Subject: Robot arm for setting bricks

Hello,

We build handling machines for the firms that equip brickworks. They want a palletizing robot arm with a layer clamp, complete down to the floor, that takes layers of unfired bricks off a conveyor and sets them on kiln cars. We expect to sell about 150 a year.

A layer is two courses, 820 by 752 mm, weighs about 130 kg and can come 20 mm short in length. Please rate the arm for 400 kg at the tool face, clamp included. At 2.3 m from the waist axis it must set a layer with its underside anywhere from 0.5 to 2.0 m above the floor, and its furthest reach must be at least 2.8 m. The waist has to make half a turn each way, at 80°/s. Some car decks slope by up to 5° toward or away from the robot, and the layer must follow them. The arm should return to a place within 1 mm. If current or air fails, the layer must stay up.

It gets a foundation 1.2 m square. The arm by itself, without the clamp or anything that it stands on, must stay under 3 t, and a forklift with tines 125 by 50 mm brings it in. Tools mount to ISO 9409-1-200-6-M12. Sites have 400 V, air at 6 bar and a fence whose gate cuts the drives. They are full of clay dust and run three shifts.

The works cost should be near 55,000 dollars, complete. We have a general machine, sheet metal and welding shop with a paint line and some 3D printing. Regular suppliers do castings, forgings, extrusions, mouldings, gears, springs, heat treatment and electronics, and we buy drives, bearings and pneumatics from catalogues.

Regards

# The design

**What 400 kg asks at three metres**

The load hangs plumb below the end of the forearm, so its weight acts on the tilt axis. I take 1,100 mm for the lower arm. The forearm is 1,625 mm along and 230 mm up, or 1,641 mm straight. I estimate the forearm at 335 kg and the wrist at 124 kg.

- Elbow, forearm near level: (524 × 1.64 + 335 × 0.43) × 9.81 = 9.8 kN m.
- Shoulder, lower arm level: (400 + 124 + 335) × 9.81 × 1.1 = 9.3 kN m, before the lower arm's own weight.
- Waist bearing at full reach: (524 × 3.11 + 335 × 1.92) × 9.81 = 22 kN m, and some 4 more for the lower arm and its balancers. The bought reducer's bearings take 44.

**Why the arm stands on a table**

The clamp's foot, which I take as the layer's underside, lies 385 + 876 mm below the tilt axis. For a layer at 2.0 m the tilt axis must then stand at 3,261 mm.

With the base on the floor, the shoulder is at 1,100 mm and the distance from there is √(1,900² + 2,161²) = 2,877 mm. The two links together span only 2,741. A table 1,000 mm high brings the distance down to 2,227 mm. Welded from plate and box section, it does this more cheaply than a taller iron base, and its feet spread only 1,010 mm on the 1.2 m foundation.

**Keeping the elbow's drive off the elbow**

A motor and reducer on the elbow would add about 177 kg at 1.1 m, or 1.9 kN m at the shoulder. Driving the forearm directly, they would give 95 × 112 × 0.8 = 8.5 kN m where 9.8 is needed.

So the drive sits 500 mm behind the shoulder. It turns a 520 mm crank; a 540 mm coupler moves a 700 mm rocker, and a long link pulls the forearm's tail. This linkage gears down further. The worst place is the forearm raised by 14°, where the gain is only 1.44: (524 × 1.52 + 335 × 0.35) × 9.81 / 1.44 = 6.2 kN m at the crank, against 8.5.

At full reach the link's lever on the tail shrinks to 700 × sin 161° = 228 mm, so it pulls about 43 kN. Its hollow bar, 108 mm wide, sees a mean of some 9 MPa from that at its core holes. The stress gathers where the pull turns toward the two cheeks of the knee, so the bar runs into the knee block with 50 mm radii. Its peak there must still be worked out for fatigue.

One knee bearing may see about 77 kN in hard motion at a corner of the range, and up to 99 in an emergency stop there. The other link pins' bearings, 50 x 80 x 20 mm, have a static rating of only 88. So rocker and coupler turn at the knee on bearings of 50 x 85 x 26 mm, rated 122, on the same 50 mm pin. Being wider, each pair carries its load at points 56 mm apart instead of 64, which makes of the 99 at most 99 × 64 / 56 = 113 kN. The two eyes are 118 mm across, against 112 for the others. They clear the long link by 20 mm, and their grease nipples by 12.

**Holding up the lower arm**

The shoulder's 7 kW motor and 250:1 reducer give 45 × 250 × 0.8 = 9.0 kN m, which is too little alone. A counterweight on a 700 mm tail would need about 970 kg and take the arm past 3 t.

Two spring balancers pull 14.4 kN each at full lean, on a lever of 231 mm: 2 × 14.4 × 0.231 = 6.7 kN m. I estimate that the drive is left with 6.9 kN m at most over the whole range. Each balancer nests two springs, wound in opposite hands.

**Half a turn each way, with the cables inside**

The waist motor drives through spur gears and a hollow reducer, 41 × 88/18 = 200:1 in all. That gives 7.2 kN m, and 90°/s at 3,000 rpm.

A fixed stop post would cost (50 + 40)/283 rad, or 18° of the turn. Instead a dog under the turntable pushes a slider along a slot, 55 mm each way, until it meets a steel cup that crushes in an overrun. Cup, slider and dog are then renewed.

A cable loop outside would drag through the dust. The wires go up a tube in the waist and take the twist over about 0.45 m. They lie there as single PTFE-covered cores beside thin signal cables, and as jacketed cables from the turntable on. A connector in the left cheek lets the arm's harness be changed alone. Past it, the harness follows the left balancer into the forearm. The clamp's air hoses run in a conduit with a slack loop at the wrist.

**Following a sloping deck**

Levelling rods would keep the clamp plumb without a motor, and cost less, but they cannot tip it. So the tilt axis has its own drive, with ±10° from plumb. Even with all 400 kg at the clamp's foot, 10° asks 3,924 × 1.261 × sin 10° = 860 N m; the drive gives 12 × 160 × 0.8 = 1,500. A right-angle reducer of the same frame turns the tool flange.

**Gripping soft bricks**

Jaws hung on pivots would be simple. But with the pivots 492 mm above the pads, a layer 20 mm short tips each jaw by 1.2°, or 3.5 mm over a pad 170 mm high, and one course is gripped harder than the other. So the jaws slide on profile rails.

Two 80 mm cylinders draw each main jaw with 2 × 2,700 N. Over three pads that is 5,400 / (3 × 180 × 170) = 0.06 N/mm². Holding 130 kg on the main jaws alone needs a friction of 1,275 / (2 × 5,400) = 0.12 at rest. The tipping moment puts 5,400 × 0.492 / 2 / 0.23 = 5.8 kN on a carriage rated for 17.8. Walls, cheeks and jaw plates are 20 mm aluminium, to save payload.

Without current the valves turn to shut; without air, check valves keep the jaws shut. With air on, open jaws would thus close on someone inside the fence if the current failed. So the gate cuts the air along with the drives: its circuit holds open an exhaust valve in the controller's cabinet, which otherwise vents the line ahead of the valves (it isn't in the model yet). The regulator on the forearm lets the air flow back, and the check valves go on holding the layer.

**Iron where the shape is complex, plate where it is flat**

At 150 a year a sand-casting pattern pays and a die does not. Eleven pieces, from base to wrist housing, are ductile iron with 1.2° of draft, and 3 mm of stock on most machined faces. Welding and straightening the same hollow shapes would work against the cost aim.

Carrier register and motor seat are cut in one set-up, so that motor and reducer run in line. The forearm, 2.5 m long, is too long for an ordinary milling centre; it is roughed on a gantry and its bores are finished in line. Pins are turned and ground from 42CrMo4. Covers are laser-cut steel, and the clamp's frame is welded from laser-cut plate and sawn box section.

The cost aim also settles the reducers: shoulder and elbow share one frame size, and both wrist axes another.

**Putting it together, and keeping dust out**

The linkage and forearm pivots run on tapered roller bearings, set on shims to take out play, behind lip seals with grease nipples.

The waist is built on the bench and bolted to the table. The frame, crank, lower arm and rocker follow, then the long link and forearm. The balancers are closed under a press and hung with the lower arm upright. The waist's harness goes in once the frame stands; wrist, clamp, the arm's harness, hoses and covers come last.

**Check against the brief**

- 400 kg at the tool face: met at rest by the rated torques above; not shown for an emergency stop, where 113 kN on the knee's bearings, rated 122, is too close for an estimate. These loads and the fatigue of knee pin and long link must be calculated before release. Below the tool face I estimate the clamp at 89 kg of steel, 118 of aluminium and 44 of bought parts, screws, pads and hoses, or 251 kg. With a 130 kg layer that makes 381 kg, only 19 under the limit; the first clamp must still be weighed, and lightened if it is over.
- Layers from 0.5 to 2.0 m up, at 2.3 m: met; the tilt axis lies 1,900 to 2,227 mm from the shoulder, and the links cover 762 to 2,712.
- Reach: met, 3,112 mm.
- Waist: met, ±180° and 80°/s, for which the motor turns at 2,670 of its 3,000 rpm.
- Deck slope: met, 10°.
- Layer 20 mm short: met; the jaws keep their full force to 32 mm, and their position sensors pass a layer up to 26 mm short.
- Return within 1 mm: to be tested; at full reach that is 0.018° at the waist, so its reducer's lost motion must be known first.
- Layer held without current or air: met for the arm, whose brakes hold 22.5 kN m at the shoulder against 6.9, and 14 at the crank against 6.2; not shown for the jaws, whose leakage must be measured and may call for rod locks; grip on real bricks, also in an emergency stop, to be tested.
- Foundation: met, 1,010 mm over the feet.
- Arm under 3 t: met, 2,650 kg estimated.
- Tines: met, openings of 148 by 68 mm.
- Tool flange: hole circle, threads, pilot and dowel met; the rim, 258 mm across, must be turned to the standard's 250.
- Dust and three shifts: to be tested, once the life of bearings, reducers and springs has been calculated.
- Cost: open until quotes are added up against the 55,000 dollars; served by shared reducer frames, castings and the welded table.

Weak spots, which stay open:

- Near a full turn of the flange the hose pack bends tighter than is usual; setting bricks needs a quarter turn each way, and the controller must limit the flange to that.
- Links and jaws have no guards and rely on the fence, whose gate cuts drives and air. The brief names only the drives, so I have to ask you about the air.

design.py (build123d, millimetres) builds the pieces and their assembly, and ends with product, the parts list, where each made piece names the folder of its shop programs. Its other words: bodies: what moves as one, the first standing still; joins: how the copies of a body hold; joints: a tree, each at 0 in the pose drawn; stops: copies that meet at the end of a range; loops: pins that close a linkage; couples: gears, screws, belts and cables; followers: pushed along until they touch; springs: their two ends; order: each copy with the way it comes from, and how far; show: about six seconds of the product at work; stands: false if it is held, hung or bolted down; mounted: what a wall, door or bench holds; pushed: stays until it is moved on; yearly: how many are made in a year; spec: the ratings, loads, sizes and flows of such a product; drives: what moves each axis; tools: tool points with their payload; harnesses: wires and cables with their ends, holds and runs, cut to length; tolerances: datums, sizes and fits that matter, by piece. Part 1 of 6:

FILE: design.py
"""Five-axis palletizing robot for 400 kg, on its table, with a pneumatic clamp for a layer of bricks.

The links are drawn in side view: x along the link, y up or to the rear, z along the pivots toward the motors."""

import math
from collections import Counter, namedtuple

from build123d import *


# ------------------------------------------------------------------ how sizes are listed
# A feature's place is a Location whose z points out of the metal.
Drill = namedtuple("Drill", "places d depth")
Ream = namedtuple("Ream", "places d depth")
Tap = namedtuple("Tap", "places d depth fine", defaults=(0,))  # fine: the pitch, if it is not coarse
Sink = namedtuple("Sink", "places d depth")  # counterbore
# A round machined seat: its floor, diameter, height cleared above the floor, the cast hole in it,
# the height of its chamfered mouth if it is a fit, a spigot left standing in it, and whether it is a shallow register with no mouth.
Seat = namedtuple("Seat", "floor d height cored mouth spigot register", defaults=(0, 0, 0, False))
Trench = namedtuple("Trench", "places d length depth")  # a milled groove d wide, from an edge along x
Pocket = namedtuple("Pocket", "places d length depth")  # milled, d wide and along x, round the middle of its mouth
Undercut = namedtuple("Undercut", "places d length depth")  # the wide part of a T-slot, likewise
# A turned piece: where it starts on z, (diameter, end) of each step outside and inside, and the radii of its bore's two mouths.
Round = namedtuple("Round", "start outside inside flare", defaults=((), (0, 0)))
Groove = namedtuple("Groove", "d z width depth")  # round a turned piece: its root, and its lower flank
Relief = namedtuple("Relief", "radius depth width ramp")  # at the foot of a ground journal; the last is the angle at which it runs in
Strip = namedtuple("Strip", "path width thickness radius")  # bent strip: its middle line, inner bend radius
Tube = namedtuple("Tube", "w h wall length")
Coil = namedtuple("Coil", "wire outer active_coils free_length fitted hand")
Bearing = namedtuple("Bearing", "bore od width")
Motor = namedtuple("Motor", "square flange pilot circle screw shaft shaft_length key case brake encoder plug")
Reducer = namedtuple("Reducer", "body nose back flange thick circle screw count carrier face carrier_circle carrier_screw")
AirCylinder = namedtuple("AirCylinder", "bore square length cap pitch screw collar rod reach thread stud switch", defaults=(False,))
PipeClamp = namedtuple("PipeClamp", "bore length height pitch screw")
Socket = namedtuple("Socket", "cutout flange pitch body")  # the lengths of a heavy-duty bulkhead housing
Guide = namedtuple("Guide", "wall z length blocks")  # a profile rail: its wall's inner face, its height, and its carriages' places
PITCH = {3: 0.5, 4: 0.7, 5: 0.8, 6: 1, 8: 1.25, 10: 1.5, 12: 1.75, 16: 2, 20: 2.5}


def up(z, x=0, y=0):
    return Location((x, y, z))


def down(z, x=0, y=0):
    return Location((x, y, z), (180, 0, 0))


def facing(point, normal, x_dir):
    return Plane(point, x_dir=x_dir, z_dir=normal).location


def polar(r, angle, about=(0, 0)):
    return about[0] + r * math.cos(math.radians(angle)), about[1] + r * math.sin(math.radians(angle))


def heading(a, b):
    return math.degrees(math.atan2(b[1] - a[1], b[0] - a[0]))


def spots(at, points):
    return [at * Pos(*p) for p in points]


def ring(at, circle, count, start=None):
    return spots(at, [polar(circle / 2, (180 / count if start is None else start) + 360 * k / count) for k in range(count)])


def grid(at, dx, dy):
    return spots(at, [(x * dx / 2, y * dy / 2) for x in (-1, 1) for y in (-1, 1)])


def pair(at, dx):
    return spots(at, [(-dx / 2, 0), (dx / 2, 0)])


def on(frame, places, lift=0):
    return [frame * p * up(lift) for p in places]


def both_halves(half):
    """The corners (x, y, radius) of an outline that is symmetric about y, from those of its right half."""
    return [(side * x, y, r) for side in (1, -1) for x, y, r in half[::side]]


def box_corners(x0, x1, y0, y1, r):
    return [(x0, y0, r), (x1, y0, r), (x1, y1, r), (x0, y1, r)]


# ------------------------------------------------------------------ axes and links
TABLE_H = 1000
SHOULDER = (400, 1100)  # out from the waist axis, up from the base face
CRANK_AXIS = (-100, 1100)
LOWER_ARM = 1100
TILT_AXIS = (1625, 230)  # along and above the forearm, from the elbow
TOOL_FACE = 385  # below the tilt axis
ROCKER, TAIL_DROP = 700, 6  # rocker, long link, tail and lower arm form a parallelogram
CRANK, COUPLER = 520, 540
TAIL = polar(ROCKER, 180 + TAIL_DROP)
ANCHOR, BALANCER_Z = (420, 1332), 295  # the balancers' lower pins

WAIST_ANGLE, LEAN, DIP = -115, 31, 47
WAIST_ZERO = -90
LEAN_RANGE, DIP_RANGE, TILT_RANGE = (-45, 90), (-14, 125), 10
# From where the pads touch a layer of 820 x 752. A main jaw's pads and its own flexing take 9 of the squeeze, so it has its full grip on a layer 32 short
JAW_SQUEEZE, JAW_OPENING = 25, 45
JAW_STROKE, JAW_RANGE = JAW_SQUEEZE + JAW_OPENING, (-JAW_SQUEEZE, JAW_OPENING)

DRAFT = 1.2
STOCK = 3  # on cast faces that are machined
SLIP = 0.03  # off a spigot or pin that is pushed in by hand
SPIGOT_PLAY = 0.04  # off a large spigot in its seat: H7/h6
GRIP = 0.025  # on a bush or pin that is pressed in
CONE_PLAY = 0.02  # off a journal on which the cones of tapered roller bearings slide until they are drawn up: g6
LIGHT_GRIP = 0.015  # likewise on the ring of a small ball bearing that turns
SHIM = 1  # picked to 0.05 at assembly, to set the preload of each row of tapered roller bearings
LEAD_IN = 0.8
TRENCH_R = 8  # in the closed end of a milled groove


def knee_at(dip):
    return polar(ROCKER, 180 + TAIL_DROP - dip, SHOULDER)


def crank_angle(dip):
    span = math.dist(CRANK_AXIS, knee_at(dip))
    return heading(CRANK_AXIS, knee_at(dip)) % 360 + math.degrees(math.acos((span**2 + CRANK**2 - COUPLER**2) / (2 * span * CRANK)))


ELBOW = polar(LOWER_ARM, 90 - LEAN, SHOULDER)
KNEE = knee_at(DIP)
CRANK_PIN = polar(CRANK, crank_angle(DIP), CRANK_AXIS)
BALANCER_LENGTH = math.dist(ANCHOR, ELBOW)

# ------------------------------------------------------------------ bought units
MAIN_MOTOR = Motor(180, 18, 114.3, 200, 12, 35, 70, 10, 205, 262, 311, 40)
ELBOW_MOTOR = Motor(220, 20, 200, 235, 12, 42, 82, 12, 265, 322, 371, 40)
TILT_MOTOR = Motor(130, 12, 110, 145, 8, 24, 55, 8, 140, 190, 240, 23)
FLANGE_MOTOR = Motor(100, 10, 95, 115, 6, 24, 45, 8, 150, 198, 244, 23)
MAIN_REDUCER = Reducer(360, 25, 95, 450, 35, 410, 12, 16, 320, 103, 280, 16)
WRIST_REDUCER = Reducer(210, 38, 52, 262, 22, 238, 10, 12, 180, 60, 152, 10)
WAIST_REDUCER = Reducer(520, 24, 52, 610, 40, 570, 12, 24, 380, 155, 320, 16)
WAIST_CARRIER_SCREWS = 16
MAIN_RATIO, ELBOW_RATIO, WAIST_RATIO, TILT_RATIO, FLANGE_RATIO = 250, 112, 41, 160, 130  # crank and rocker gear the elbow down by 1.3 to 3.6 more
MAIN_INPUT, WRIST_INPUT = 60, 40  # the reducers' input shafts
LARGE_TAPER, SMALL_TAPER = Bearing(70, 125, 26.25), Bearing(50, 80, 20)  # ISO 355: 30214, 32010
KNEE_TAPER, KNEE_SEAL = Bearing(50, 85, 26), Bearing(60, 85, 8)  # ISO 355: 33110; DIN 3760. One may see 113 kN in an emergency stop
SUPPORT_BEARING, SUPPORT_RACE = Bearing(70, 125, 24), 83.5  # ISO 15: NU 214, and its inner raceway; it floats, and puts no thrust on the cheeks
CUP_GRIP = {LARGE_TAPER: 0.09, SUPPORT_BEARING: 0.09, SMALL_TAPER: 0.06, KNEE_TAPER: 0.07}  # off their seats: R7
LARGE_SEAL, SMALL_SEAL = Bearing(90, 125, 12), Bearing(60, 80, 8)  # DIN 3760
TUBE_SEAL, TILT_SEAL = Bearing(100, 120, 12), Bearing(40, 62, 7)  # DIN 3760
IDLER_BEARING, PINION_BEARING = Bearing(25, 47, 12), Bearing(60, 95, 18)  # ISO 15: 6005, 6012
ROD_BUSH = Bearing(40, 46, 30)  # ISO 2795
EYE_BEARING = Bearing(50, 80, 40)  # ISO 15: NNF 5010
EYE_GRIP, EYE_SHOULDER = 0.04, 60  # off its seat: P7; what bears on its inner ring
ROD_WIPER = Bearing(40, 50, 7)  # ISO 6195 B
LARGE_INSET, SMALL_INSET = 13, 9  # from an eye's face to the back of its bearing's inner ring
TRUNK_CLAMP, CONDUIT_CLAMP = PipeClamp(32, 71, 58, 52, 70), PipeClamp(42, 71, 58, 52, 70)  # DIN 3015-1, group 5
ARM_CLAMP, HOSE_CLAMP = PipeClamp(25, 50, 36, 33, 50), PipeClamp(10, 37, 27, 20, 40)  # DIN 3015-1, groups 3 and 1
BRANCH_CLAMP, LEAD_CLAMP = PipeClamp(30, 59, 42, 40, 55), ARM_CLAMP._replace(bore=20)  # DIN 3015-1, groups 4 and 3
O_RING_CORD, O_RING_GROOVE, O_RING_Z = 3.53, (4.8, 2.8), -12  # ISO 3601, round each reducer's spigot
SMALL_CORD, SMALL_GROOVE = 2.62, (4, 2)  # ISO 3601, round the cable tube and the tilt adapter
PLUG_D, PLUG_PITCH, PLUG_L = 12, 1.5, 10  # DIN 906
NIPPLE_D, NIPPLE_PITCH, NIPPLE_L = 8, 1, 5.5  # DIN 71412 A
CIRCLIP_T, CIRCLIP_LUG, CIRCLIP_BACK, CIRCLIP_GAP = 2, 7.4, 5.8, 6.3  # DIN 471, 60 x 2
POWER_SOCKET, SIGNAL_SOCKET, ARM_SOCKET = Socket(112, 143, 130, 120), Socket(86, 116, 103, 93), Socket(65, 96, 83, 73)  # sizes 24 B, 16 B and 10 B
SOCKET_WIDTH, SOCKET_FLANGE_T, SOCKET_H, SOCKET_BACK = Socket(36, 45, 32, 43), 4, 29, 35
GASKET_T, GASKET_GAP = 3, 2  # foam, free and squeezed
CLAMP_WIDTH, CLAMP_COVER = 30, 3


def clamp_taps(clamp, *places):
    return Tap([p for at in places for p in pair(at, clamp.pitch)], 6, 13)


def motor_taps(at, motor, depth):
    return Tap(ring(at, motor.circle, 4), motor.screw, depth)


def case_ring(at, reducer):
    return ring(at, reducer.circle, reducer.count)


def carrier_ring(at, reducer):
    return ring(at, reducer.carrier_circle, min(reducer.count, WAIST_CARRIER_SCREWS))


def bearing_seat(face, boss, bearing, inset):
    """An eye's face, and the bore for its lip seal and roller bearing."""
    depth = inset + bearing.width
    return [Seat(face, boss + 6, 8, bearing.od - 20), Seat(face * up(-depth), bearing.od - CUP_GRIP[bearing], depth, bearing.od - 16, depth)]


def both_sides(z, points):
    return [at for p in points for at in (up(z, *p), down(-z, *p))]


def fixture_holes(places, length):
    """Holes by which a piece is screwed to the mill's table."""
    return [Drill(places, 9, length)]


def plug_holes(places, length):
    """Fixture holes that enter a sealed room: they are tapped afterwards, and plugged."""
    return [Drill(places, PLUG_D - PLUG_PITCH, length)]


def plug_taps(places, depth):
    return Tap(places, PLUG_D, depth, PLUG_PITCH)


def nipple_cuts(places, length):
    """Threads for grease nipples, and the drillings from them to the bearings."""
    return [Drill(places, NIPPLE_D - NIPPLE_PITCH, length), Tap(places, NIPPLE_D, 8, NIPPLE_PITCH)]


def outward(r, angle, z, about=(0, 0)):
    return facing((*polar(r, angle, about), z), (*polar(1, angle), 0), (0, 0, 1))


def socket_screws(at, socket):
    return grid(at, socket.pitch, SOCKET_WIDTH.pitch)


# ------------------------------------------------------------------ table
TABLE_W, TABLE_T, TABLE_HOLE = 950, 40, 200
TABLE_FOOT_W, TABLE_FOOT_T = 300, 20
LEG_PITCH = 710
LEG = Tube(180, 180, 10, TABLE_H - TABLE_T - TABLE_FOOT_T)
RAIL, RAIL_Z = Tube(100, 100, 5, LEG_PITCH - LEG.w), -760
FOOT_BOLTS = [polar(428, 45 + 90 * k + a) for k in range(4) for a in (-11, 11)]
TABLE_TOP_CUTS = [Tap(spots(up(TABLE_T), FOOT_BOLTS), 20, TABLE_T + 6)]
ANCHOR_HOLES = Drill(grid(up(TABLE_FOOT_T), 240, 240), 22, TABLE_FOOT_T)  # for M20 floor anchors
LEG_CUTS = [Drill([facing((LEG.w / 2, 0, LEG.length - 60), (1, 0, 0), (0, 0, 1))], 18, LEG.wall + 1)]

# ------------------------------------------------------------------ base
BASE_FLATS, BASE_WALL, BASE_FOOT_T = 780, 24, 22
BASE_FLOOR, CARRIER_SEAT, NECK_TOP = 195, 225, 320
BASE_SKIN = [(0, -4, 0), (452, -4, 0), (451, 25, 4), (407, 25, 5), (403, 195, 16), (218, 222, 25), (215, NECK_TOP, 4), (0, NECK_TOP, 0)]
BASE_ROOM = [(0, -60, 0), (378, -60, 0), (381, -4, 0), (377, 170, 12), (200, 192, 40), (0, 192, 0)]
NECK_ROOM = [(0, 150, 0), (46, 150, 0), (46, 231, 0), (197, 231, 4), (199, NECK_TOP, 0), (197, NECK_TOP + 50, 0), (0, NECK_TOP + 50, 0)]
BASE_RIB, BASE_RIB_T = [(395, -4, 0), (395, 185, 0), (215, 205, 0), (215, 175, 0), (320, 130, 50), (354, -4, 0)], 20
BASE_WINDOW, COVER_Z = (230, 114), 100
COVER_W, COVER_H, COVER_T = 270, 170, 4
COVER_PAD_W, COVER_PAD_TOP = COVER_W + 16, 192
ZERO_RIB = box_corners(-7, 7, -224, -205, 3)  # on the neck
COVER_SCREWS = [(x, y) for x in (-95, 0, 95) for y in (-68, 68)]
BASE_FACES = [Rot(0, 0, a) * Pos(0, -BASE_FLATS / 2, -4) * Rot(90 - DRAFT, 0, 0) * Pos(0, COVER_Z + 4) for a in (0, 90, 180, 270)]
BASE_CLAMP_AT = facing((0, 225, 140), (0, 0, -1), (0, 1, 0))
TUBE_SCREWS = ring(down(BASE_FLOOR), 122, 4)
EARTH_AT, EARTH_LUG_T = Rot(0, 0, 157.5) * down(BASE_FLOOR, 90), 1  # on bare machined iron
EARTH_WASHER = Bearing(6.4, 11, 0.7)  # DIN 6798 A
ROOF_PLUGS = spots(up(217), [polar(260, 90 + side * a) for a in (56, 80, 112.5, 157.5) for side in (1, -1)])
BASE_HOLDS, ROOF_TAPS = plug_holes(ROOF_PLUGS, 36), plug_taps(ROOF_PLUGS, 17)
# The waist's stop: a dog under the turntable pushes a slider along a T-slot behind the neck, flat face on flat face, so that the waist makes half a turn each way.
# 2 degrees further on the slider meets a crush cup. This bears the drive's peak of 62 kN; in an overrun it folds by 60 at about 100 kN and takes 6 kJ,
# the brake 4 kJ more on that way, and cup, slider and dog are then renewed
SLIDER_R, SLIDER_FLOOR, STOP_T = 283, 214, 60  # the last is the plate of slider and dog
STOP_AT = Rot(0, 0, WAIST_ZERO + 90) * up(SLIDER_FLOOR, 0, SLIDER_R)  # x along the slot, y outward
DOG_W, DOG_BAR, DOG_RADII, DOG_ARC, DOG_SINK = 50, 40, (262, 305), 27, 10
SLIDER_L, SLIDER_H, SLIDER_NOSE, SLIDER_WAIST, SLIDER_GROOVE = 100, 60, (40, 81), 38, (19.5, 45)
SLIDER_TRAVEL = (DOG_W + SLIDER_NOSE[0]) / 2 + 10
SLIDER_CUTS = [Trench([at], SLIDER_GROOVE[1] - SLIDER_GROOVE[0], SLIDER_L + 2 * TRENCH_R, (STOP_T - SLIDER_WAIST) / 2) for at in (up(STOP_T, -SLIDER_L / 2, sum(SLIDER_GROOVE) / 2), down(0, -SLIDER_L / 2, sum(SLIDER_GROOVE) / 2))]
CRUSH_D, CRUSH_WALL, CRUSH_L, CRUSH_FLOOR, CRUSH_Z = 50, 3, 100, 15, 32
CRUSH_CUP = Round(0, [(CRUSH_D, CRUSH_L)], [(CRUSH_D - 2 * CRUSH_WALL, CRUSH_L - CRUSH_FLOOR), (0, CRUSH_L)])
CRUSH_CUP_CUTS = [Tap([up(CRUSH_L)], 10, CRUSH_FLOOR + 4)]
BED_END, BED_LUG, BED_HALF, BED_H, BED_LUG_H = SLIDER_L / 2 + SLIDER_TRAVEL + CRUSH_L, 45, 58, 42, 62
BED_LUG_PLAN = [(BED_END - 12, -BED_HALF, 4), (BED_END + BED_LUG, -BED_HALF, 10), (BED_END + BED_LUG, 26, 10), (BED_END, BED_HALF, 10), (BED_END - 12, BED_HALF, 4)]
BED_PLAN = both_halves(BED_LUG_PLAN[1:-1])
BED_POCKET, SLOT_PLAY = (70, SLIDER_L + 10), 0.5  # the slider goes in through a pocket, and sweeps grit into it
BED_POCKETS = pair(STOP_AT * up(BED_LUG_H), 2 * BED_END - BED_POCKET[1])
CRUSH_SEATS = [STOP_AT * facing((side * BED_END, 0, CRUSH_Z), (-side, 0, 0), (0, 0, 1)) for side in (1, -1)]
CRUSH_SCREWS = [at * down(2 - BED_LUG) for at in CRUSH_SEATS]
BED_CUTS = [
    Pocket(BED_POCKETS, *BED_POCKET, BED_LUG_H),
    Pocket([STOP_AT * up(BED_H)], SLIDER_WAIST + 2 * SLOT_PLAY, BED_END + 2 * TRENCH_R, BED_H),
    Undercut([STOP_AT * up(SLIDER_GROOVE[0] + SLOT_PLAY)], STOP_T + 6, 2 * BED_END - BED_POCKET[1], SLIDER_GROOVE[0] + SLOT_PLAY),
    Pocket(pair(STOP_AT * up(BED_LUG_H), 2 * (BED_END + BED_LUG - 2) + 44), 36, 44, BED_LUG_H - CRUSH_Z + 12),  # squares the lugs under the screws' heads
    Drill(CRUSH_SCREWS, 11, BED_LUG),
    Drill([at * facing((0, BED_HALF, 10 - BED_LUG_H), (0, 1, 0), (1, 0, 0)) for at in BED_POCKETS], 18, 28),  # lets grit out
]
DOG_SCREWS = spots(down(STOP_T - DOG_BAR), [polar(WAIST_REDUCER.circle / 2, (k - 1.5) * 360 / WAIST_REDUCER.count) for k in range(4)])
DOG_PIN = (20, 50)  # hardened: it takes the blow in shear, and the screws only the tipping
DOG_STEPS = Pocket([down(0, 268, side * (DOG_W + 124) / 2) * Rot(0, 0, 90) for side in (1, -1)], 96, 124, STOP_T - DOG_BAR)
DOG_CUTS = [Sink(DOG_SCREWS, 20, DOG_SINK), Drill(DOG_SCREWS, 13.5, DOG_BAR + 1), Ream([up(STOP_T, SLIDER_R)], DOG_PIN[0], DOG_PIN[1] / 2)]
BASE_CUTS = [
    Seat(down(0), 910, 5, 700),
    Seat(down(BASE_FLOOR), 352, 5, 90),
    Seat(down(CARRIER_SEAT + 8), 100, 38, 90, 38),
    Seat(up(CARRIER_SEAT), WAIST_REDUCER.carrier, 7, 90, 6),
    *BED_CUTS,
    Sink(spots(up(BASE_FOOT_T + STOCK), FOOT_BOLTS), 32, STOCK),
    Drill(spots(down(0), FOOT_BOLTS), 22, 28),
    Drill(carrier_ring(down(BASE_FLOOR), WAIST_REDUCER), 17.5, 40),
    Tap([*TUBE_SCREWS, EARTH_AT], 6, 13),
    Tap([p for face in BASE_FACES for p in spots(face, COVER_SCREWS)], 6, 12),
    clamp_taps(TRUNK_CLAMP, BASE_CLAMP_AT),
]
CABLE_TUBE = Round(BASE_FLOOR - 10, [(138, BASE_FLOOR), (100 - SLIP, 476)], [(90, 476)], (8, 0))
TUBE_GROOVE = Groove(TUBE_SEAL.bore - 2 * SMALL_GROOVE[1], CARRIER_SEAT + 8, *SMALL_GROOVE)  # its O-ring seals in the reducer's carrier, above the screwed joint
GUIDE_BORE, GUIDE_T = 80, 10
LOWER_GUIDE_SCREWS = ring(down(CABLE_TUBE.start), 122, 4, 0)
CABLE_TUBE_CUTS = [Drill(on(up(0), TUBE_SCREWS, 10), 6.6, 11), Tap(LOWER_GUIDE_SCREWS, 6, 12)]
LOWER_GUIDE = Round(105, [(104, CABLE_TUBE.start - 12), (146, CABLE_TUBE.start)], [(GUIDE_BORE, CABLE_TUBE.start)], (9, 0))  # keeps the cables on the axis until just above the table
LOWER_GUIDE_CUTS = [Drill(on(up(0), LOWER_GUIDE_SCREWS, 12), 6.6, 13), Drill(on(up(0), TUBE_SCREWS, 22), 12, 13)]
SOCKETS = {"Power socket": (POWER_SOCKET, (-35, -27)), "Bulkhead socket": (SIGNAL_SOCKET, (-35, 27))}  # motors, signals
AIR_INLET, UNION_HOLE = (75, 0), 20.5
BOARD_AT, BOARD_SIZE, BOARD_PITCH, BOARD_T, STANDOFF = (-60, 0), (56, 94), (46, 84), 1.6, 10
CELL_HOLES, CELL_HOLE = [(-11, 23.2), (-23, -23.2)], 2.6  # pegs of the cell holder
SOCKET_SCREWS = [p for size, at in SOCKETS.values() for p in socket_screws(up(COVER_T, *at), size)]
BOARD_POSTS = grid(down(0, *BOARD_AT), *BOARD_PITCH)
CONNECTOR_PLATE_CUTS = [Tap(SOCKET_SCREWS, 4, COVER_T + 2)]
BATTERY_COVER_CUTS = [Tap(BOARD_POSTS, 3, COVER_T + 2)]

# ------------------------------------------------------------------ waist
CASE_SEAT, DECK, FRAME_SEAT = 380, 480, 565
MODULE, PINION_TEETH, IDLER_TEETH, CENTRE_TEETH, BACKLASH = 3, 18, 64, 88, 0.15
GEAR_Z, GEAR_W, GEAR_LINE = 420, 30, 132
IDLER_R = MODULE * (CENTRE_TEETH + IDLER_TEETH) / 2
PINION_R = IDLER_R + MODULE * (IDLER_TEETH + PINION_TEETH) / 2
IDLER_AT, PINION_AT = polar(IDLER_R, GEAR_LINE), polar(PINION_R, GEAR_LINE)
TURNTABLE_TOP = FRAME_SEAT + 4
TURNTABLE_SKIN = [(0, CASE_SEAT - 4, 0), (305, CASE_SEAT - 4, 0), (307, 436, 6), (350, 438, 8), (353, TURNTABLE_TOP, 0), (310, TURNTABLE_TOP, 0), (308, DECK, 10), (0, DECK, 0)]
GEAR_ROOM = [(0, 320, 0), (252, 320, 0), (256, 380, 0), (256, 458, 8), (53, 458, 0), (53, 500, 0), (0, 500, 0)]
TROUGH, TROUGH_Z = [(*IDLER_AT, 130), (*PINION_AT, 100)], (394, 476)
TROUGH_ROOM, TROUGH_ROOM_Z = [(*IDLER_AT, 108), (*PINION_AT, 60)], (414, 457)
TOWER_R, TOWER_WALL = 96, 22
SHELF, SHELF_Z = [(228, -125, 60), (560, -150, 70), (560, 150, 70), (228, 125, 60)], 528
PINION_BEARINGS = (485, FRAME_SEAT - 4 - PINION_BEARING.width)  # their lower faces
PINION_BORE_L = PINION_BEARINGS[1] + PINION_BEARING.width - PINION_BEARINGS[0]
TOWER_ROOMS = [(TROUGH_ROOM_Z[0] + 1, PINION_BEARINGS[0] - 8), (PINION_BEARINGS[0] + PINION_BEARING.width + 2, SHELF_Z + 6)]
CRANK_NOTCH = box_corners(-420, -150, -275, 50, 20)
FRAME_SCREWS = [polar(330, a) for a in (0, 12, -12, 24, -24, *range(64, 105, 10), *range(-104, -63, 10))]
FRAME_DOWELS = [polar(330, a) for a in (79, -89)]
STOOL_SEAT = up(FRAME_SEAT, *PINION_AT) * Rot(0, 0, GEAR_LINE - 90)
IDLER_SCREWS = ring(up(DECK - 2, *IDLER_AT), 52, 4)
DECK_BOSS_H = 40
DECK_CLAMP_AT = facing((*polar(155, 55), DECK + DECK_BOSS_H), (0, 0, 1), (0, 1, 0))
CABLE_GUIDE = Round(DECK - 50, [(88, DECK), (152, DECK + GUIDE_T)], [(GUIDE_BORE, DECK + GUIDE_T)], (0, 16))  # a bell mouth that turns with the cables, and roofs the tube and its seal
GUIDE_SCREWS = ring(up(DECK), 138, 4, 0)
CABLE_GUIDE_CUTS = [Drill(on(up(GUIDE_T), GUIDE_SCREWS), 6.6, GUIDE_T + 1)]
BUNG, BUNG_Z = Bearing(34, GUIDE_BORE + 4, 12), DECK - 46  # squeezed into the guide, it keeps dust out of the base
PIT_CLAMP_AT = facing((0, -260, DECK), (0, 0, 1), (0, 1, 0))
GREASE_PLUGS = spots(up(DECK), [polar(225, a) for a in (85, -10, -40, -135, -170)])
TURNTABLE_HOLDS = plug_holes(GREASE_PLUGS, 28)
GREASE_TAPS = plug_taps(GREASE_PLUGS, 28)
TURNTABLE_CUTS = [
    Seat(down(CASE_SEAT), 616, 5, 500),
    Seat(down(CASE_SEAT + 26), WAIST_REDUCER.body, 26, 506, 26),
    Tap(case_ring(down(CASE_SEAT), WAIST_REDUCER), 12, 23),
    Seat(up(FRAME_SEAT), 712, 5, 610),
    Seat(up(FRAME_SEAT, *PINION_AT), 466, 5, 76),
    Seat(up(FRAME_SEAT - 4, *PINION_AT), MAIN_MOTOR.pilot, 4, 76, 4),
    Seat(up(PINION_BEARINGS[0], *PINION_AT), PINION_BEARING.od, PINION_BORE_L, 76, PINION_BORE_L),
    Seat(up(DECK - 16), TUBE_SEAL.od, 17, 104, 16),
    Seat(up(DECK - 2, *IDLER_AT), 72, 3),
    Seat(up(455, *IDLER_AT), 32, 23, 0, 23),
    Tap(IDLER_SCREWS + GUIDE_SCREWS, 6, 12),
    Tap(spots(up(FRAME_SEAT), FRAME_SCREWS), 16, 32),
    Ream(spots(up(FRAME_SEAT), FRAME_DOWELS), 16, 20),
    motor_taps(STOOL_SEAT, MAIN_MOTOR, 25),
    clamp_taps(TRUNK_CLAMP, DECK_CLAMP_AT),
    clamp_taps(BRANCH_CLAMP, PIT_CLAMP_AT),
]
CENTRE_GEAR = Round(0, [(MODULE * (CENTRE_TEETH + 2), GEAR_W)], [(125, 17), (190, GEAR_W)])
CENTRE_GEAR_SCREWS = ring(up(17), 148, 6)
CENTRE_GEAR_CUTS = [Drill(CENTRE_GEAR_SCREWS, 9, 18)]
IDLER_SEAT = IDLER_BEARING.od - LIGHT_GRIP
IDLER_GEAR = Round(0, [(MODULE * (IDLER_TEETH + 2), GEAR_W)], [(IDLER_SEAT, IDLER_BEARING.width), (42, GEAR_W - IDLER_BEARING.width), (IDLER_SEAT, GEAR_W)])
IDLER_SPACER = Round(IDLER_BEARING.width, [(30, GEAR_W - IDLER_BEARING.width)], [(IDLER_BEARING.bore + 0.2, GEAR_W - IDLER_BEARING.width)])  # between the inner rings
IDLER_PIN = Round(GEAR_Z - 0.1, [(IDLER_BEARING.bore - CONE_PLAY, GEAR_Z + GEAR_W), (32 - SLIP, DECK - 2), (68, DECK + 8)])
IDLER_PIN_CUTS = [Drill(ring(up(DECK + 8), 52, 4), 6.6, 11), Tap([down(IDLER_PIN.start)], 10, 21)]
STOOL_H, REDUCER_WALL = 80, 34  # between a motor and what it drives
SHAFT_GAP = 8  # between a motor's flange and the sleeve on its shaft
SLEEVE_TOP = FRAME_SEAT + STOOL_H - SHAFT_GAP
SLEEVE_DEPTH = 66
PINION_JOURNAL, PINION_COLLAR = PINION_BEARING.bore + LIGHT_GRIP, 68
CIRCLIP_GROOVE = Groove(57, PINION_BEARINGS[1] + PINION_BEARING.width, 2.15, 1.5)
WAIST_PINION = Round(
    GEAR_Z - 2,
    [(MODULE * (PINION_TEETH + 2) - 0.2, GEAR_Z + GEAR_W + 2), (45, 479), (PINION_COLLAR, PINION_BEARINGS[0]), (PINION_JOURNAL, CIRCLIP_GROOVE.z + 8), (56, SLEEVE_TOP)],
    [(0, SLEEVE_TOP - SLEEVE_DEPTH), (MAIN_MOTOR.shaft, SLEEVE_TOP)],
)
PINION_SPACER = Round(PINION_BEARINGS[0] + PINION_BEARING.width, [(PINION_COLLAR, PINION_BEARINGS[1])], [(PINION_BEARING.bore + 0.2, PINION_BEARINGS[1])])
MOTOR_STOOL = Round(-3.8, [(MAIN_MOTOR.pilot - SLIP, 0), (228, STOOL_H)], [(86, 16), (MAIN_MOTOR.pilot - 4, STOOL_H - 5), (MAIN_MOTOR.pilot, STOOL_H)])
MOTOR_STOOL_CUTS = [Drill(ring(up(STOOL_H), MAIN_MOTOR.circle, 4), 13.5, STOOL_H + 1)]
DRIVE_SHAFT = Round(-MAIN_MOTOR.shaft_length, [(MAIN_MOTOR.shaft, -REDUCER_WALL), (MAIN_INPUT, STOOL_H - SHAFT_GAP)], [(0, STOOL_H - ELBOW_MOTOR.shaft_length - 0.5), (ELBOW_MOTOR.shaft, STOOL_H - SHAFT_GAP)])  # shut in between reducer and motor shaft
KEY_LENGTH, KEY_HEIGHT, KEY_PROUD, KEY_Z = 32, 8, 3, -52  # DIN 6885 A 10 x 8 x 32
KEYWAY_DEPTH, KEYWAY_LENGTH, ELBOW_KEYWAY_LENGTH = 3.3, 56, 66
KEY_SEAT = facing((MAIN_MOTOR.shaft / 2 + KEY_PROUD - KEY_HEIGHT, 0, KEY_Z), (1, 0, 0), (0, 0, 1))

# ------------------------------------------------------------------ turning frame
CHEEK = 272  # outer faces
RIGHT_CHEEK_IN, LEFT_CHEEK_IN, LEFT_WEB_IN, WEB_OUT = 234, -192, -212, 270
SHOULDER_CASE_Z, ELBOW_CASE_Z = 135, 228  # where the reducers' cases meet lower arm and crank
MOTOR_FACE = MAIN_REDUCER.face + REDUCER_WALL
MAIN_DRIVES = ((SHOULDER, SHOULDER_CASE_Z), (CRANK_AXIS, ELBOW_CASE_Z))
MOTOR_SEAT_D, CARRIER_WALL = 240, REDUCER_WALL - 1  # the seat lies on the carrier and stands proud of the wall; the motor's screws pass through it
MOTOR_SEAT = Round(-REDUCER_WALL, [(MOTOR_SEAT_D - SPIGOT_PLAY, 0)], [(66, -5), (MAIN_MOTOR.pilot, 0)])
MOTOR_SEAT_CUTS = [Drill(ring(up(0), MAIN_MOTOR.circle, 4), 13.5, REDUCER_WALL + 1)]
# The elbow's larger motor stands on a cup, which is centred as the seat is and screwed to the carrier through its floor
ELBOW_ADAPTER_FLOOR, ELBOW_ADAPTER_CIRCLE = 24, 150
ELBOW_ADAPTER_RIM = (275, 40)  # across and thick; it stands clear above the heads of the carrier's screws
ELBOW_ADAPTER = Round(
    MOTOR_SEAT.start,
    [(MOTOR_SEAT_D - SPIGOT_PLAY, STOOL_H - ELBOW_ADAPTER_RIM[1]), (ELBOW_ADAPTER_RIM[0], STOOL_H)],
    [(MOTOR_SEAT.inside[0][0], ELBOW_ADAPTER_FLOOR - REDUCER_WALL), (ELBOW_MOTOR.pilot - 10, STOOL_H - 5), (ELBOW_MOTOR.pilot, STOOL_H)],
)
ELBOW_ADAPTER_SCREWS = ring(up(ELBOW_ADAPTER_FLOOR - REDUCER_WALL), ELBOW_ADAPTER_CIRCLE, 4)
ELBOW_ADAPTER_CUTS = [Drill(ring(down(ELBOW_ADAPTER.start), ELBOW_ADAPTER_CIRCLE, len(ELBOW_ADAPTER_SCREWS)), 13.5, ELBOW_ADAPTER_FLOOR + 1), motor_taps(up(STOOL_H), ELBOW_MOTOR, 24)]
FRAME_FOOT_R, FRAME_FOOT_TOP, FRAME_WELL_R = 394, 602, 298
FOOT_FLATS = (-368, 391)  # the frame lies on them while its cheeks are bored
LEFT_RING_R, RIGHT_RING_R, LUG_R = 200, 215, 43
LEFT_WEB = [(-95, 585, 10), (296, 585, 10), (372, 800, 250), (520, 965, 10), (400, 1100, 10), (208, 1130, 10), (150, 935, 160), (-95, 860, 40)]
RIGHT_WEB = [(-280, 585, 10), (296, 585, 10), (405, 830, 200), (545, 960, 10), (400, 1100, 10), (300, 1262, 10), (-60, 1310, 10), (-335, 1020, 10), (-280, 820, 200)]
ANCHOR_LUG = [(*ANCHOR, LUG_R), (350, 1225, 30), (470, 1225, 30)]
LEFT_POCKETS = [[(265, 845, 12), (375, 850, 12), (400, 885, 8), (290, 920, 12), (225, 985, 8), (205, 915, 12)], box_corners(-72, -22, 630, 835, 14)]
LEFT_POCKET_DEPTH = 34
CABLE_WINDOW = box_corners(100, 225, 615, 735, 40)
PLUG_PLATE_AT = facing((178, 675, LEFT_WEB_IN + COVER_T), (0, 0, -1), (0, 1, 0))  # behind the window, where the arm's harness parts from the waist's
PLUG_PLATE, PLUG_PLATE_SCREWS = box_corners(-64, 84, -30, 72, 6), [(-52, 60), (72, 60), (72, -18)]
PLUG_PLATE_CUTS = [Tap(socket_screws(up(COVER_T), ARM_SOCKET), 4, COVER_T + 2)]
FRONT_LUG = box_corners(570, 628, 1020, 1085, 8)
ANVIL_TOP = 1085
ANVIL, ANVIL_END = box_corners(560, 603, 1020, ANVIL_TOP, 4), -114  # the left lug's inner end, on which the rocker's horn lands
FRONT_WALL, FRONT_WALL_T, FRONT_WALL_HALF = [(595, 386, 294), (850, 445, 402)], 26, 245  # height, then x in the middle and at the cheeks
FRONT_DIP = [(-30, 870, 0), (60, 790, 60), (208, 750, 12), (208, 870, 0)]  # to the left, up
ELBOW_BELL = [(0, RIGHT_CHEEK_IN + 1, 0), (258, RIGHT_CHEEK_IN + 1, 0), (256, 298, 15), (212, 322, 15), (208, 368, 14), (0, 368, 0)]
BELL_ROOM = [(0, 200, 0), (233, 200, 0), (232, 283, 5), (190, 296, 5), (188, 327, 5), (0, 327, 0)]
BELL_PAD_AT = facing((CRANK_AXIS[0], ANCHOR[1] + LUG_R, 262), (0, 1, 0), (1, 0, 0))  # third foot, beside the lugs, for facing the foot
BELL_GUSSET, GUSSET_T = [(265, 790, 0), (345, 905, 0), (265, 905, 0)], 24  # to the right, up
STOP_R, STOP_ANGLES, BUFFER_D, BUFFER_H = 274, {1: -58, -1: -100}, 56, 40
BUFFERS_AT = [facing((*polar(STOP_R, a, SHOULDER), 112), (*polar(side, a + 90), 0), (0, 0, 1)) * up(-BUFFER_H) for side, a in STOP_ANGLES.items()]  # 2 degrees past each end of the lean
ROCKER_STOPS = [180 + TAIL_DROP - dip for dip in (DIP_RANGE[0] - 1, DIP_RANGE[1] + 1)]
ROCKER_BUFFER_AT = Pos(*SHOULDER) * Rot(0, 0, ROCKER_STOPS[0]) * facing((330, 63 + BUFFER_H, -135), (0, -1, 0), (0, 0, 1))
CAP_SEAT, CAP_SPIGOT = -258, 280
CAP_SCREWS = ring(down(CAP_SEAT), 316, 8)
ANCHOR_FACES = [up(CHEEK, *ANCHOR), down(-CHEEK, *ANCHOR)]
ANCHOR_FACE_D = 136  # the rod eye's corners and its weld swing inside it
POCKET = Tube(160, 80, 6, 506)
POCKET_CUTS = [Drill([facing((x, side * POCKET.h / 2, z), (0, side, 0), (0, 0, 1)) for side in (1, -1) for x, z in ((-35, 20), (35, 20), (0, POCKET.length - 60))], 10, POCKET.wall + 1)]
POCKET_AT, POCKET_FRONT = (725, 448), 341  # up, sideways

POCKET_T, POCKET_HEIGHT, POCKET_FOOT_W, POCKET_SCREW_PITCH = 15, 210, 90, 140
POCKET_FEET = [(290, 1), (35, -1)]  # along x, and the end that carries the bracket
POCKET_PADS = [facing((x, POCKET_AT[0], side * WEB_OUT), (0, 0, side), (end, 0, 0)) for side in (1, -1) for x, end in POCKET_FEET]
POCKET_SCREWS = [(-18, -POCKET_SCREW_PITCH / 2), (-18, POCKET_SCREW_PITCH / 2)]
POCKET_BRACKET_AT = facing((POCKET_FOOT_W / 2 - POCKET_T - 4, 0, POCKET_AT[1] - WEB_OUT), (1, 0, 0), (0, 0, 1))  # on its foot
POCKET_BRACKET_CUTS = [Drill(spots(up(POCKET_T), [(x, y) for x in (-140, 0) for y in (-54, 54)]), 9, POCKET_T + 1)]
BRACKET_WINDOW, BRACKET_WINDOW_X = (52, 70), WEB_OUT + POCKET_T + 42 - POCKET_AT[1]
GROMMET_BORE, GROMMET_T, GROMMET_GRIP = 20, 12, 1  # in the window of the rear left bracket, it grips the waist motor's cables
RISER_CLAMP_AT = facing((180, 865, -WEB_OUT), (0, 0, -1), (*polar(1, -5), 0))
MOTOR_CLAMP_AT = facing((-225, 740, WEB_OUT), (0, 0, 1), (*polar(1, -30), 0))
LEAD_CLAMP_AT = facing((210, 880, WEB_OUT), (0, 0, 1), (0, -1, 0))
FRAME_PLAN = Rot(-90, 0, 0)  # the turntable's axes, seen from the frame


def carrier_register(axis, case_z):
    """Cut from outside, through the bore for the motor's seat, and in one set-up with it."""
    return Seat(down(case_z + MAIN_REDUCER.face, *axis), MAIN_REDUCER.carrier, 6, MOTOR_SEAT_D, register=True)


def drive_seat(axis, case_z):
    """The wall that a main reducer's carrier is screwed to."""
    outside = up(case_z + MAIN_REDUCER.face + CARRIER_WALL, *axis)
    depth = CARRIER_WALL + 6
    return [
        carrier_register(axis, case_z),
        Seat(outside, 316, 5, MOTOR_SEAT_D - 12),
        Seat(outside * up(-depth), MOTOR_SEAT_D, depth, MOTOR_SEAT_D - 12, depth),
        Drill(carrier_ring(outside, MAIN_REDUCER), 17.5, depth),
    ]


FRAME_SIDE_HOLDS = fixture_holes(both_sides(WEB_OUT, [(-47, 660), (225, 790), (612, 1036), (612, 1069)]) + spots(up(WEB_OUT), [(170, 1225), (-245, 860), (-200, 700)]), 77)
FOOT_RECESSES = spots(FRAME_PLAN * down(FRAME_SEAT + 8), [polar(362, a) for a in (54, 69, -54, -79, -98)])
FRAME_FOOT_HOLDS = fixture_holes(FOOT_RECESSES, 32)
FRAME_CUTS = [
    Seat(FRAME_PLAN * down(FRAME_SEAT), 800, 5, 370),
    Drill(spots(FRAME_PLAN * down(FRAME_SEAT), FRAME_SCREWS), 17.5, 38),
    Ream(spots(FRAME_PLAN * down(FRAME_SEAT), [(x, -y) for x, y in FRAME_DOWELS]), 16, 22),
    *[cut for drive_ in MAIN_DRIVES for cut in drive_seat(*drive_)],
    Seat(down(CAP_SEAT, *SHOULDER), 352, 18, 268),
    Seat(down(LEFT_CHEEK_IN + 2, *SHOULDER), CAP_SPIGOT, 68, 268, 68),
    Tap(on(Pos(*SHOULDER), CAP_SCREWS), 12, 24),
    *[Seat(face, ANCHOR_FACE_D, 5) for face in ANCHOR_FACES],
    *[Seat(face * up(-24), 40, 24, 0, 24) for face in ANCHOR_FACES],
    Drill([face * up(-24) for face in ANCHOR_FACES], 17.5, 16),
    Tap([p for pad in POCKET_PADS for p in spots(pad, POCKET_SCREWS)], 16, 24),
    clamp_taps(ARM_CLAMP, RISER_CLAMP_AT),
    clamp_taps(BRANCH_CLAMP, MOTOR_CLAMP_AT),
    clamp_taps(LEAD_CLAMP, LEAD_CLAMP_AT),
    Tap([*BUFFERS_AT, ROCKER_BUFFER_AT], 10, 24),
    Drill([FRAME_PLAN * outward(FRAME_FOOT_R, heading((0, 0), p), FRAME_FOOT_TOP + 10) for p in FRAME_SCREWS[:5]], 16, FRONT_WALL_T + 12),  # drains, in front of the screws
]
PLUG_PLATE_TAPS = Tap(spots(PLUG_PLATE_AT * down(COVER_T), [(x, -y) for x, y in PLUG_PLATE_SCREWS]), 6, 12)
SUPPORT_FLOOR = -210
SUPPORT_SKIN = [(0, -188, 0), (132, -188, 10), (134, -232, 4), (143, -235, 0), (144, CAP_SEAT + STOCK, 3), (174, CAP_SEAT + STOCK, 0), (174.5, -CHEEK - STOCK, 0), (0, -CHEEK - STOCK, 0)]
SUPPORT_ROOM = [(0, -150, 0), (39, -150, 0), (41, SUPPORT_FLOOR - STOCK, 0), (110, SUPPORT_FLOOR - STOCK, 14), (117, -CHEEK - STOCK, 0), (115, -315, 0), (0, -315, 0)]
SHOULDER_PIN_SCREWS = ring(down(SUPPORT_FLOOR), 116, 6)
SUPPORT_HOLDS = fixture_holes(ring(up(-188), 172, 4), 28)
SUPPORT_CUTS = [
    Seat(down(-CHEEK), 356, 5, 226),
    Seat(down(SUPPORT_FLOOR), 144, 4, 80),
    Tap(SHOULDER_PIN_SCREWS, 10, 26),
    Seat(up(CAP_SEAT), 356, 28, 0, 0, CAP_SPIGOT - 2 * SPIGOT_PLAY),
    Seat(up(SUPPORT_FLOOR - 2), LARGE_SEAL.bore, 25, 80, 24),
    Drill(ring(up(CAP_SEAT), 316, len(CAP_SCREWS)), 13.5, 15),
]

# ------------------------------------------------------------------ lower arm
ARM_ROWS = [(0, -148, 148, -93, 93), (260, -134, 134, -93, 93), (540, -124, 124, -97, 97), (880, -106, 106, -178, 178), (LOWER_ARM, -91, 91, -182, 182)]
ARM_WALL, ARM_HUB_R, ARM_HUB_FACE, ARM_BOSS_R = 22, 152, -93, 85
ARM_ROOM = [(20, -124, 124, -70, 70), (260, -112, 112, -71, 71), (540, -102, 102, -75, 75), (880, -84, 84, -152, 152), (950, -79, 79, -155, 155)]
ARM_DISC = [(0, 80, 0), (170, 80, 30), (242, 100, 8), (241, SHOULDER_CASE_Z + STOCK, 0), (177, SHOULDER_CASE_Z + STOCK, 0), (176, 107, 0), (0, 107, 0)]
STOP_DOGS = [[(*polar(r, face + side * a), corner) for r, a, corner in ((228, 0, 4), (300, 0, 6), (290, 14, 12), (228, 32, 4))] for face, side in ((-56, 1), (123, -1))]
DISC_RIB, DISC_RIB_T, DISC_RIB_ANGLES = [(135, 44, 0), (156, 48, 6), (208, 96, 0), (135, 96, 0)], 22, range(45, 360, 45)
FRONT_TAPS = Tap([facing((x, y, z), (0, -1, 0), (0, 0, 1)) for x, y, row in ((277, -133, (-50, 50)), (364, -131, (0,)), (850, -108, (-50, 50)), (937, -103, (0,))) for z in row], 10, 13)  # for the user's hose brackets
EAR_R, EAR_IN, EAR_FACE, FORK_FLOOR = 96, 135, 185, 975
PLATE_AT = facing((530, -128, 0), (0, -1, 0), (0, 0, 1))
HATCHES = [facing((x, y, 0), (0, 1, 0), (0, 0, 1)) for x, y in ((260, 139), (800, 116))]  # core holes in the back
PLATE_SIZE, PLATE_T, PLATE_PITCH, CORE_HOLE = (124, 90), 2, (104, 70), 64
TRUNNION_FACES = [up(EAR_FACE, LOWER_ARM), down(-EAR_FACE, LOWER_ARM)]
TRUNNION_CIRCLE, TRUNNION_SEAT = 120, -68
SUPPORT_Z = ARM_HUB_FACE + LARGE_INSET  # the support bearing's outer face
SUPPORT_END = SUPPORT_Z + SUPPORT_BEARING.width
GREASE_DISC_T, GREASE_DISC_H = 4.25, 21
GREASE_DISC = Round(0, [(SUPPORT_BEARING.od - 0.6, GREASE_DISC_T), (96, GREASE_DISC_H)], [(88, 18), (0, GREASE_DISC_H)])  # behind the support bearing, dished round the pin's end cap
ARM_PLUGS = [up(107, 90, y) for y in (85, -85)]
RIM_PLUGS = [Rot(0, 0, a) * Pos(242, 0, 120) * Rot(0, 80, 0) for a in (0, 180)]  # fill and drain of the shoulder's reducer
ARM_GREASE_CUTS = [plug_taps(ARM_PLUGS + RIM_PLUGS, 16), Drill(RIM_PLUGS, 8, 70)]
ARM_HOLDS = plug_holes(ARM_PLUGS, 42) + fixture_holes([down(-96, 90, y) for y in (85, -85)], 42) + fixture_holes(pair(up(184, 1010) * Rot(0, 0, 90), 110) + pair(down(-184, 1010) * Rot(0, 0, 90), 110), 54)
ARM_CUTS = [
    Seat(up(SHOULDER_CASE_Z), 490, 5, 345),
    Seat(up(SHOULDER_CASE_Z - 27), MAIN_REDUCER.body, 27, 348, 27),
    Tap(case_ring(up(SHOULDER_CASE_Z), MAIN_REDUCER), 12, 24),
    Drill(case_ring(up(SHOULDER_CASE_Z), MAIN_REDUCER), 12 - PITCH[12], 50),
    FRONT_TAPS,
    *bearing_seat(down(ARM_HUB_FACE), 204, SUPPORT_BEARING, LARGE_INSET + GREASE_DISC_T),
    *[Seat(face, 154, 5, 74) for face in TRUNNION_FACES],
    *[Seat(face * up(-52), LARGE_SEAL.bore, 52, 74, 52) for face in TRUNNION_FACES],
    Tap([p for face in TRUNNION_FACES for p in ring(face, TRUNNION_CIRCLE, 6)], 12, 24),
    Tap([p for at in [PLATE_AT, *HATCHES] for p in grid(at, *PLATE_PITCH)], 6, 12),
]
EYE_END = BALANCER_Z + EYE_BEARING.width / 2 - EAR_FACE  # where the end cap clamps the inner ring of the balancer's bearing
TRUNNION = Round(-93, [(LARGE_TAPER.bore - CONE_PLAY, TRUNNION_SEAT + SHIM), (LARGE_SEAL.bore - SLIP, 0), (148, 20), (70, EYE_END - EYE_BEARING.width - 3), (EYE_SHOULDER, EYE_END - EYE_BEARING.width), (EYE_BEARING.bore - CONE_PLAY, EYE_END - 1)])
TRUNNION_CUTS = [Drill(ring(up(20), TRUNNION_CIRCLE, 6), 13.5, 21), Tap([up(EYE_END - 1)], 12, 26)]

# ------------------------------------------------------------------ rear linkage
EYE_R, EYE_W, KNEE_R = 56, 86, 59  # the last for the two eyes on the knee pin, whose bearings are larger
ROCKER_HUB_R, ROCKER_HUB, ROCKER_EYE = 98, (-183, -99), (-89, -3)
ROCKER_BOW = 8  # away from the long link, which folds onto the rocker at full reach
ROCKER_ROWS = [(40, -78, 78, -167, -115), (200, -70, 70, -165, -113), (420, -56, 56, -156, -104), (605, ROCKER_BOW - 46, ROCKER_BOW + 46, -76, -24), (690, -42, 42, -72, -20)]
ROCKER_HUB_FACES = [down(ROCKER_HUB[0]), up(ROCKER_HUB[1])]
ROCKER_EYE_FACES = [down(ROCKER_EYE[0], ROCKER), up(ROCKER_EYE[1], ROCKER)]
ROCKER_HOLDS = fixture_holes([up(z, x, middle + side * y) for z, x, middle, y in ((-113, 135, 0, 50), (-20, 620, ROCKER_BOW, 26)) for side in (1, -1)], 58)
ROCKER_CUTS = [s for f in ROCKER_HUB_FACES for s in bearing_seat(f, 2 * ROCKER_HUB_R, LARGE_TAPER, LARGE_INSET)] + [s for f in ROCKER_EYE_FACES for s in bearing_seat(f, 2 * KNEE_R, KNEE_TAPER, SMALL_INSET)]
ROCKER_HORN_AT = Rot(0, 0, -ROCKER_STOPS[1]) * up(sum(ROCKER_HUB) / 2, 182, ANVIL_TOP - SHOULDER[1] + BUFFER_H)
ROCKER_HORN, ROCKER_HORN_T = [(-162, -45, 5), (-32, 0, 20), (32, 0, 5), (32, 36, 12), (-162, 72, 5)], 58
HORN_BUFFER_AT = ROCKER_HORN_AT * Rot(90, 0, 0)
ROCKER_NIPPLES = [outward(ROCKER_HUB_R, -120, sum(ROCKER_HUB) / 2), outward(KNEE_R, 0, sum(ROCKER_EYE) / 2, (ROCKER, 0))]
ROCKER_HOLES = [*nipple_cuts(ROCKER_NIPPLES, 42), Tap([HORN_BUFFER_AT], 10, 24)]
SHOULDER_PIN = Round(SUPPORT_FLOOR - 12, [(138, SUPPORT_FLOOR), (LARGE_SEAL.bore - SLIP, ROCKER_HUB[0] + LARGE_INSET - SHIM), (LARGE_TAPER.bore - CONE_PLAY, SUPPORT_END)], [(56, -190), (0, SUPPORT_END)])
PIN_NIPPLE = down(SHOULDER_PIN.inside[0][1])  # feeds the lower arm's support bearing through the pin
# Three screws through the pin draw its end cap up, which clamps the rocker's cones, the spacer and the support bearing's inner ring on the shim.
# The cap lies in the grease disc's dish, shut in behind the rollers, and a guide stud in one of its threads lines it up while the pin goes in
DRAW_CIRCLE, DRAW_COUNT, SHOULDER_CAP_T = 36, 3, 16
DRAW_SCREWS = ring(PIN_NIPPLE, DRAW_CIRCLE, DRAW_COUNT)
SHOULDER_CAP = Round(0, [(87, SHOULDER_CAP_T)], [(13.5, SHOULDER_CAP_T)])  # its bore passes the grease
SHOULDER_CAP_CUTS = [Tap(ring(down(0), DRAW_CIRCLE, DRAW_COUNT), 10, SHOULDER_CAP_T + 4)]
SHOULDER_PIN_CUTS = [
    Drill(on(up(0), SHOULDER_PIN_SCREWS, 12), 11, 13),
    Drill(DRAW_SCREWS + ring(up(SUPPORT_END), DRAW_CIRCLE, DRAW_COUNT), 11, 70),
    Drill([up(SUPPORT_END)], 10, 85),
    *nipple_cuts([PIN_NIPPLE], 52),
]
SHOULDER_SPACER = Round(ROCKER_HUB[1] - LARGE_INSET, [(LARGE_SEAL.bore - SLIP, ARM_HUB_FACE + LARGE_INSET)], [(LARGE_TAPER.bore + 0.1, ARM_HUB_FACE + LARGE_INSET)])
COUPLER_Z, BARREL_W = 46, 140
COUPLER_BAR, COUPLER_BAR_W = [(0, 0, 46), (COUPLER, 0, 46)], 56
COUPLER_FACES = [down(-EYE_W / 2), up(EYE_W / 2), down(-BARREL_W / 2, COUPLER), up(BARREL_W / 2, COUPLER)]
COUPLER_HOLDS = fixture_holes(grid(up(COUPLER_BAR_W / 2, COUPLER / 2), 380, 56), 58)
COUPLER_CUTS = [s for f in COUPLER_FACES[:2] for s in bearing_seat(f, 2 * KNEE_R, KNEE_TAPER, SMALL_INSET)] + [s for f in COUPLER_FACES[2:] for s in bearing_seat(f, 2 * EYE_R, SMALL_TAPER, SMALL_INSET)]
COUPLER_NIPPLES = [outward(r, 90, 0, (x, 0)) for r, x in ((KNEE_R, 0), (EYE_R, COUPLER))]
COUPLER_HOLES = nipple_cuts(COUPLER_NIPPLES, 24)
PIN_CIRCLE, PIN_FLANGE, PIN_SCREWS = 80, (98, 10), 6
CRANK_PARTING, CRANK_WEB, CRANK_BOSS = 198, (150, 206), 122
CRANK_DISC = [(0, 152, 0), (120, 152, 30), (229, 182, 8), (230, CRANK_PARTING, 0), (229, ELBOW_CASE_Z + STOCK, 0), (177, ELBOW_CASE_Z + STOCK, 0), (176, 200, 0), (0, 200, 0)]
CRANK_ARM = [(170, -120, 10), (CRANK, 0, 54), (170, 120, 10)]
CRANK_POCKET, CRANK_POCKET_DEPTH = [(262, -62, 16), (430, 0, 26), (262, 62, 16)], 30
CRANK_PIN_FACE = up(203, CRANK)
CRANK_PLUG_CIRCLE = 280
CRANK_PLUG_TAPS = plug_taps(ring(down(155), CRANK_PLUG_CIRCLE, 4), 19)
CRANK_HOLDS = plug_holes(ring(up(200), CRANK_PLUG_CIRCLE, 4), 50) + fixture_holes([up(CRANK_WEB[1], 420)], 30)


def pin_seat(face, length, screws=True):
    """A cheek's spot face and its bore for a link pin."""
    return [Seat(face, PIN_FLANGE[0] + 4 if screws else 76, 8, 44), Seat(face * up(-length), SMALL_SEAL.bore, length, 44, length)] + [Tap(ring(face, PIN_CIRCLE, PIN_SCREWS), 8, 18)] * screws


CRANK_CUTS = [
    Seat(up(ELBOW_CASE_Z), 466, 5, 345),
    Seat(up(ELBOW_CASE_Z - 27), MAIN_REDUCER.body, 27, 330, 27),
    Tap(case_ring(up(ELBOW_CASE_Z), MAIN_REDUCER), 12, 24),
    *pin_seat(CRANK_PIN_FACE, 78),
    Seat(down(CRANK_BOSS + 4, CRANK), SMALL_SEAL.bore + 4, 5, 44),
]
LINK_HALF, KNEE_FORK, KNEE_FACE, KNEE_THROAT = 55, 94, 128, 78
LINK_BAR = [(LOWER_ARM, -52, 8), (LOWER_ARM, 52, 8), (350, 60, 80), (150, 180, 8), (90, 150, 8), (70, 0, 8), (95, -13, 8), (111, 19, 20), (262, -61, 60)]
LINK_ROOM = [(1025, -38, 12), (1025, 38, 12), (346, 45, 80), (170, 145, 10), (60, 145, 8), (60, 70, 8), (110, 44, 8), (266, -46, 50)]
LINK_WALL = 15
KNEE_SLOT = [(-170, -130, 20), (150, -130, 20), (150, -7, 4), (KNEE_THROAT, 30, 12), (KNEE_THROAT, 330, 20), (-170, 330, 20)]  # the rocker folds into it at full reach
KNEE_BLOCK = [(0, 0, 94), (170, 172, 18), (-8, 275, 18), (-112, 155, 18)]
KNEE_BLEND = 50  # from the bar's sides into the block's front, where the pull turns toward the two cheeks
LINK_VENTS = [(600, 0), (980, 0)]  # core holes in the back
LINK_EYE_FACES = [down(-LINK_HALF, LOWER_ARM), up(LINK_HALF, LOWER_ARM)]
KNEE_PIN_FACE = down(-KNEE_FACE)
LINK_HOLDS = fixture_holes(both_sides(LINK_HALF, [(280, -22), (920, 0)]), 20) + fixture_holes(both_sides(KNEE_FACE + 2, [(-10, 255), (-92, 145), (125, 165)]), 42)
LINK_CUTS = [*pin_seat(KNEE_PIN_FACE, 36), *pin_seat(up(KNEE_FACE), 36, False), *[s for f in LINK_EYE_FACES for s in bearing_seat(f, 2 * EYE_R, SMALL_TAPER, SMALL_INSET)]]
LINK_NIPPLES = [outward(EYE_R, 45, 0, (LOWER_ARM, 0))]
LINK_HOLES = nipple_cuts(LINK_NIPPLES, 22)
LONG_SLEEVE_L, SHORT_SLEEVE_L, END_CAP_T = 44, 12, 8
LONG_SLEEVE = Round(0, [(SMALL_SEAL.bore - SLIP, LONG_SLEEVE_L)], [(SMALL_TAPER.bore + 2 * SLIP, LONG_SLEEVE_L)])
SHORT_SLEEVE = Round(0, [(SMALL_SEAL.bore - SLIP, SHORT_SLEEVE_L)], [(SMALL_TAPER.bore + 2 * SLIP, SHORT_SLEEVE_L)])
END_CAP = Round(0, [(58, END_CAP_T)], [(13.5, END_CAP_T)])


def link_pin(shoulder, stack):
    """A flanged pin: its shoulder meets the first inner ring, and the end cap draws the stack up until it is tight on the shim."""
    return Round(SHIM - stack, [(SMALL_TAPER.bore - CONE_PLAY, -shoulder), (SMALL_SEAL.bore - SLIP, 0), PIN_FLANGE])


def link_pin_cuts(pin):
    return [Drill(ring(up(PIN_FLANGE[1]), PIN_CIRCLE, PIN_SCREWS), 9, 11), Tap([down(pin.start)], 12, 26)]


TAIL_FACE = 98
TAIL_STACK = TAIL_FACE + LINK_HALF - SMALL_INSET + LONG_SLEEVE_L
KNEE_STACK = KNEE_FACE + COUPLER_Z + EYE_W / 2 - SMALL_INSET + LONG_SLEEVE_L
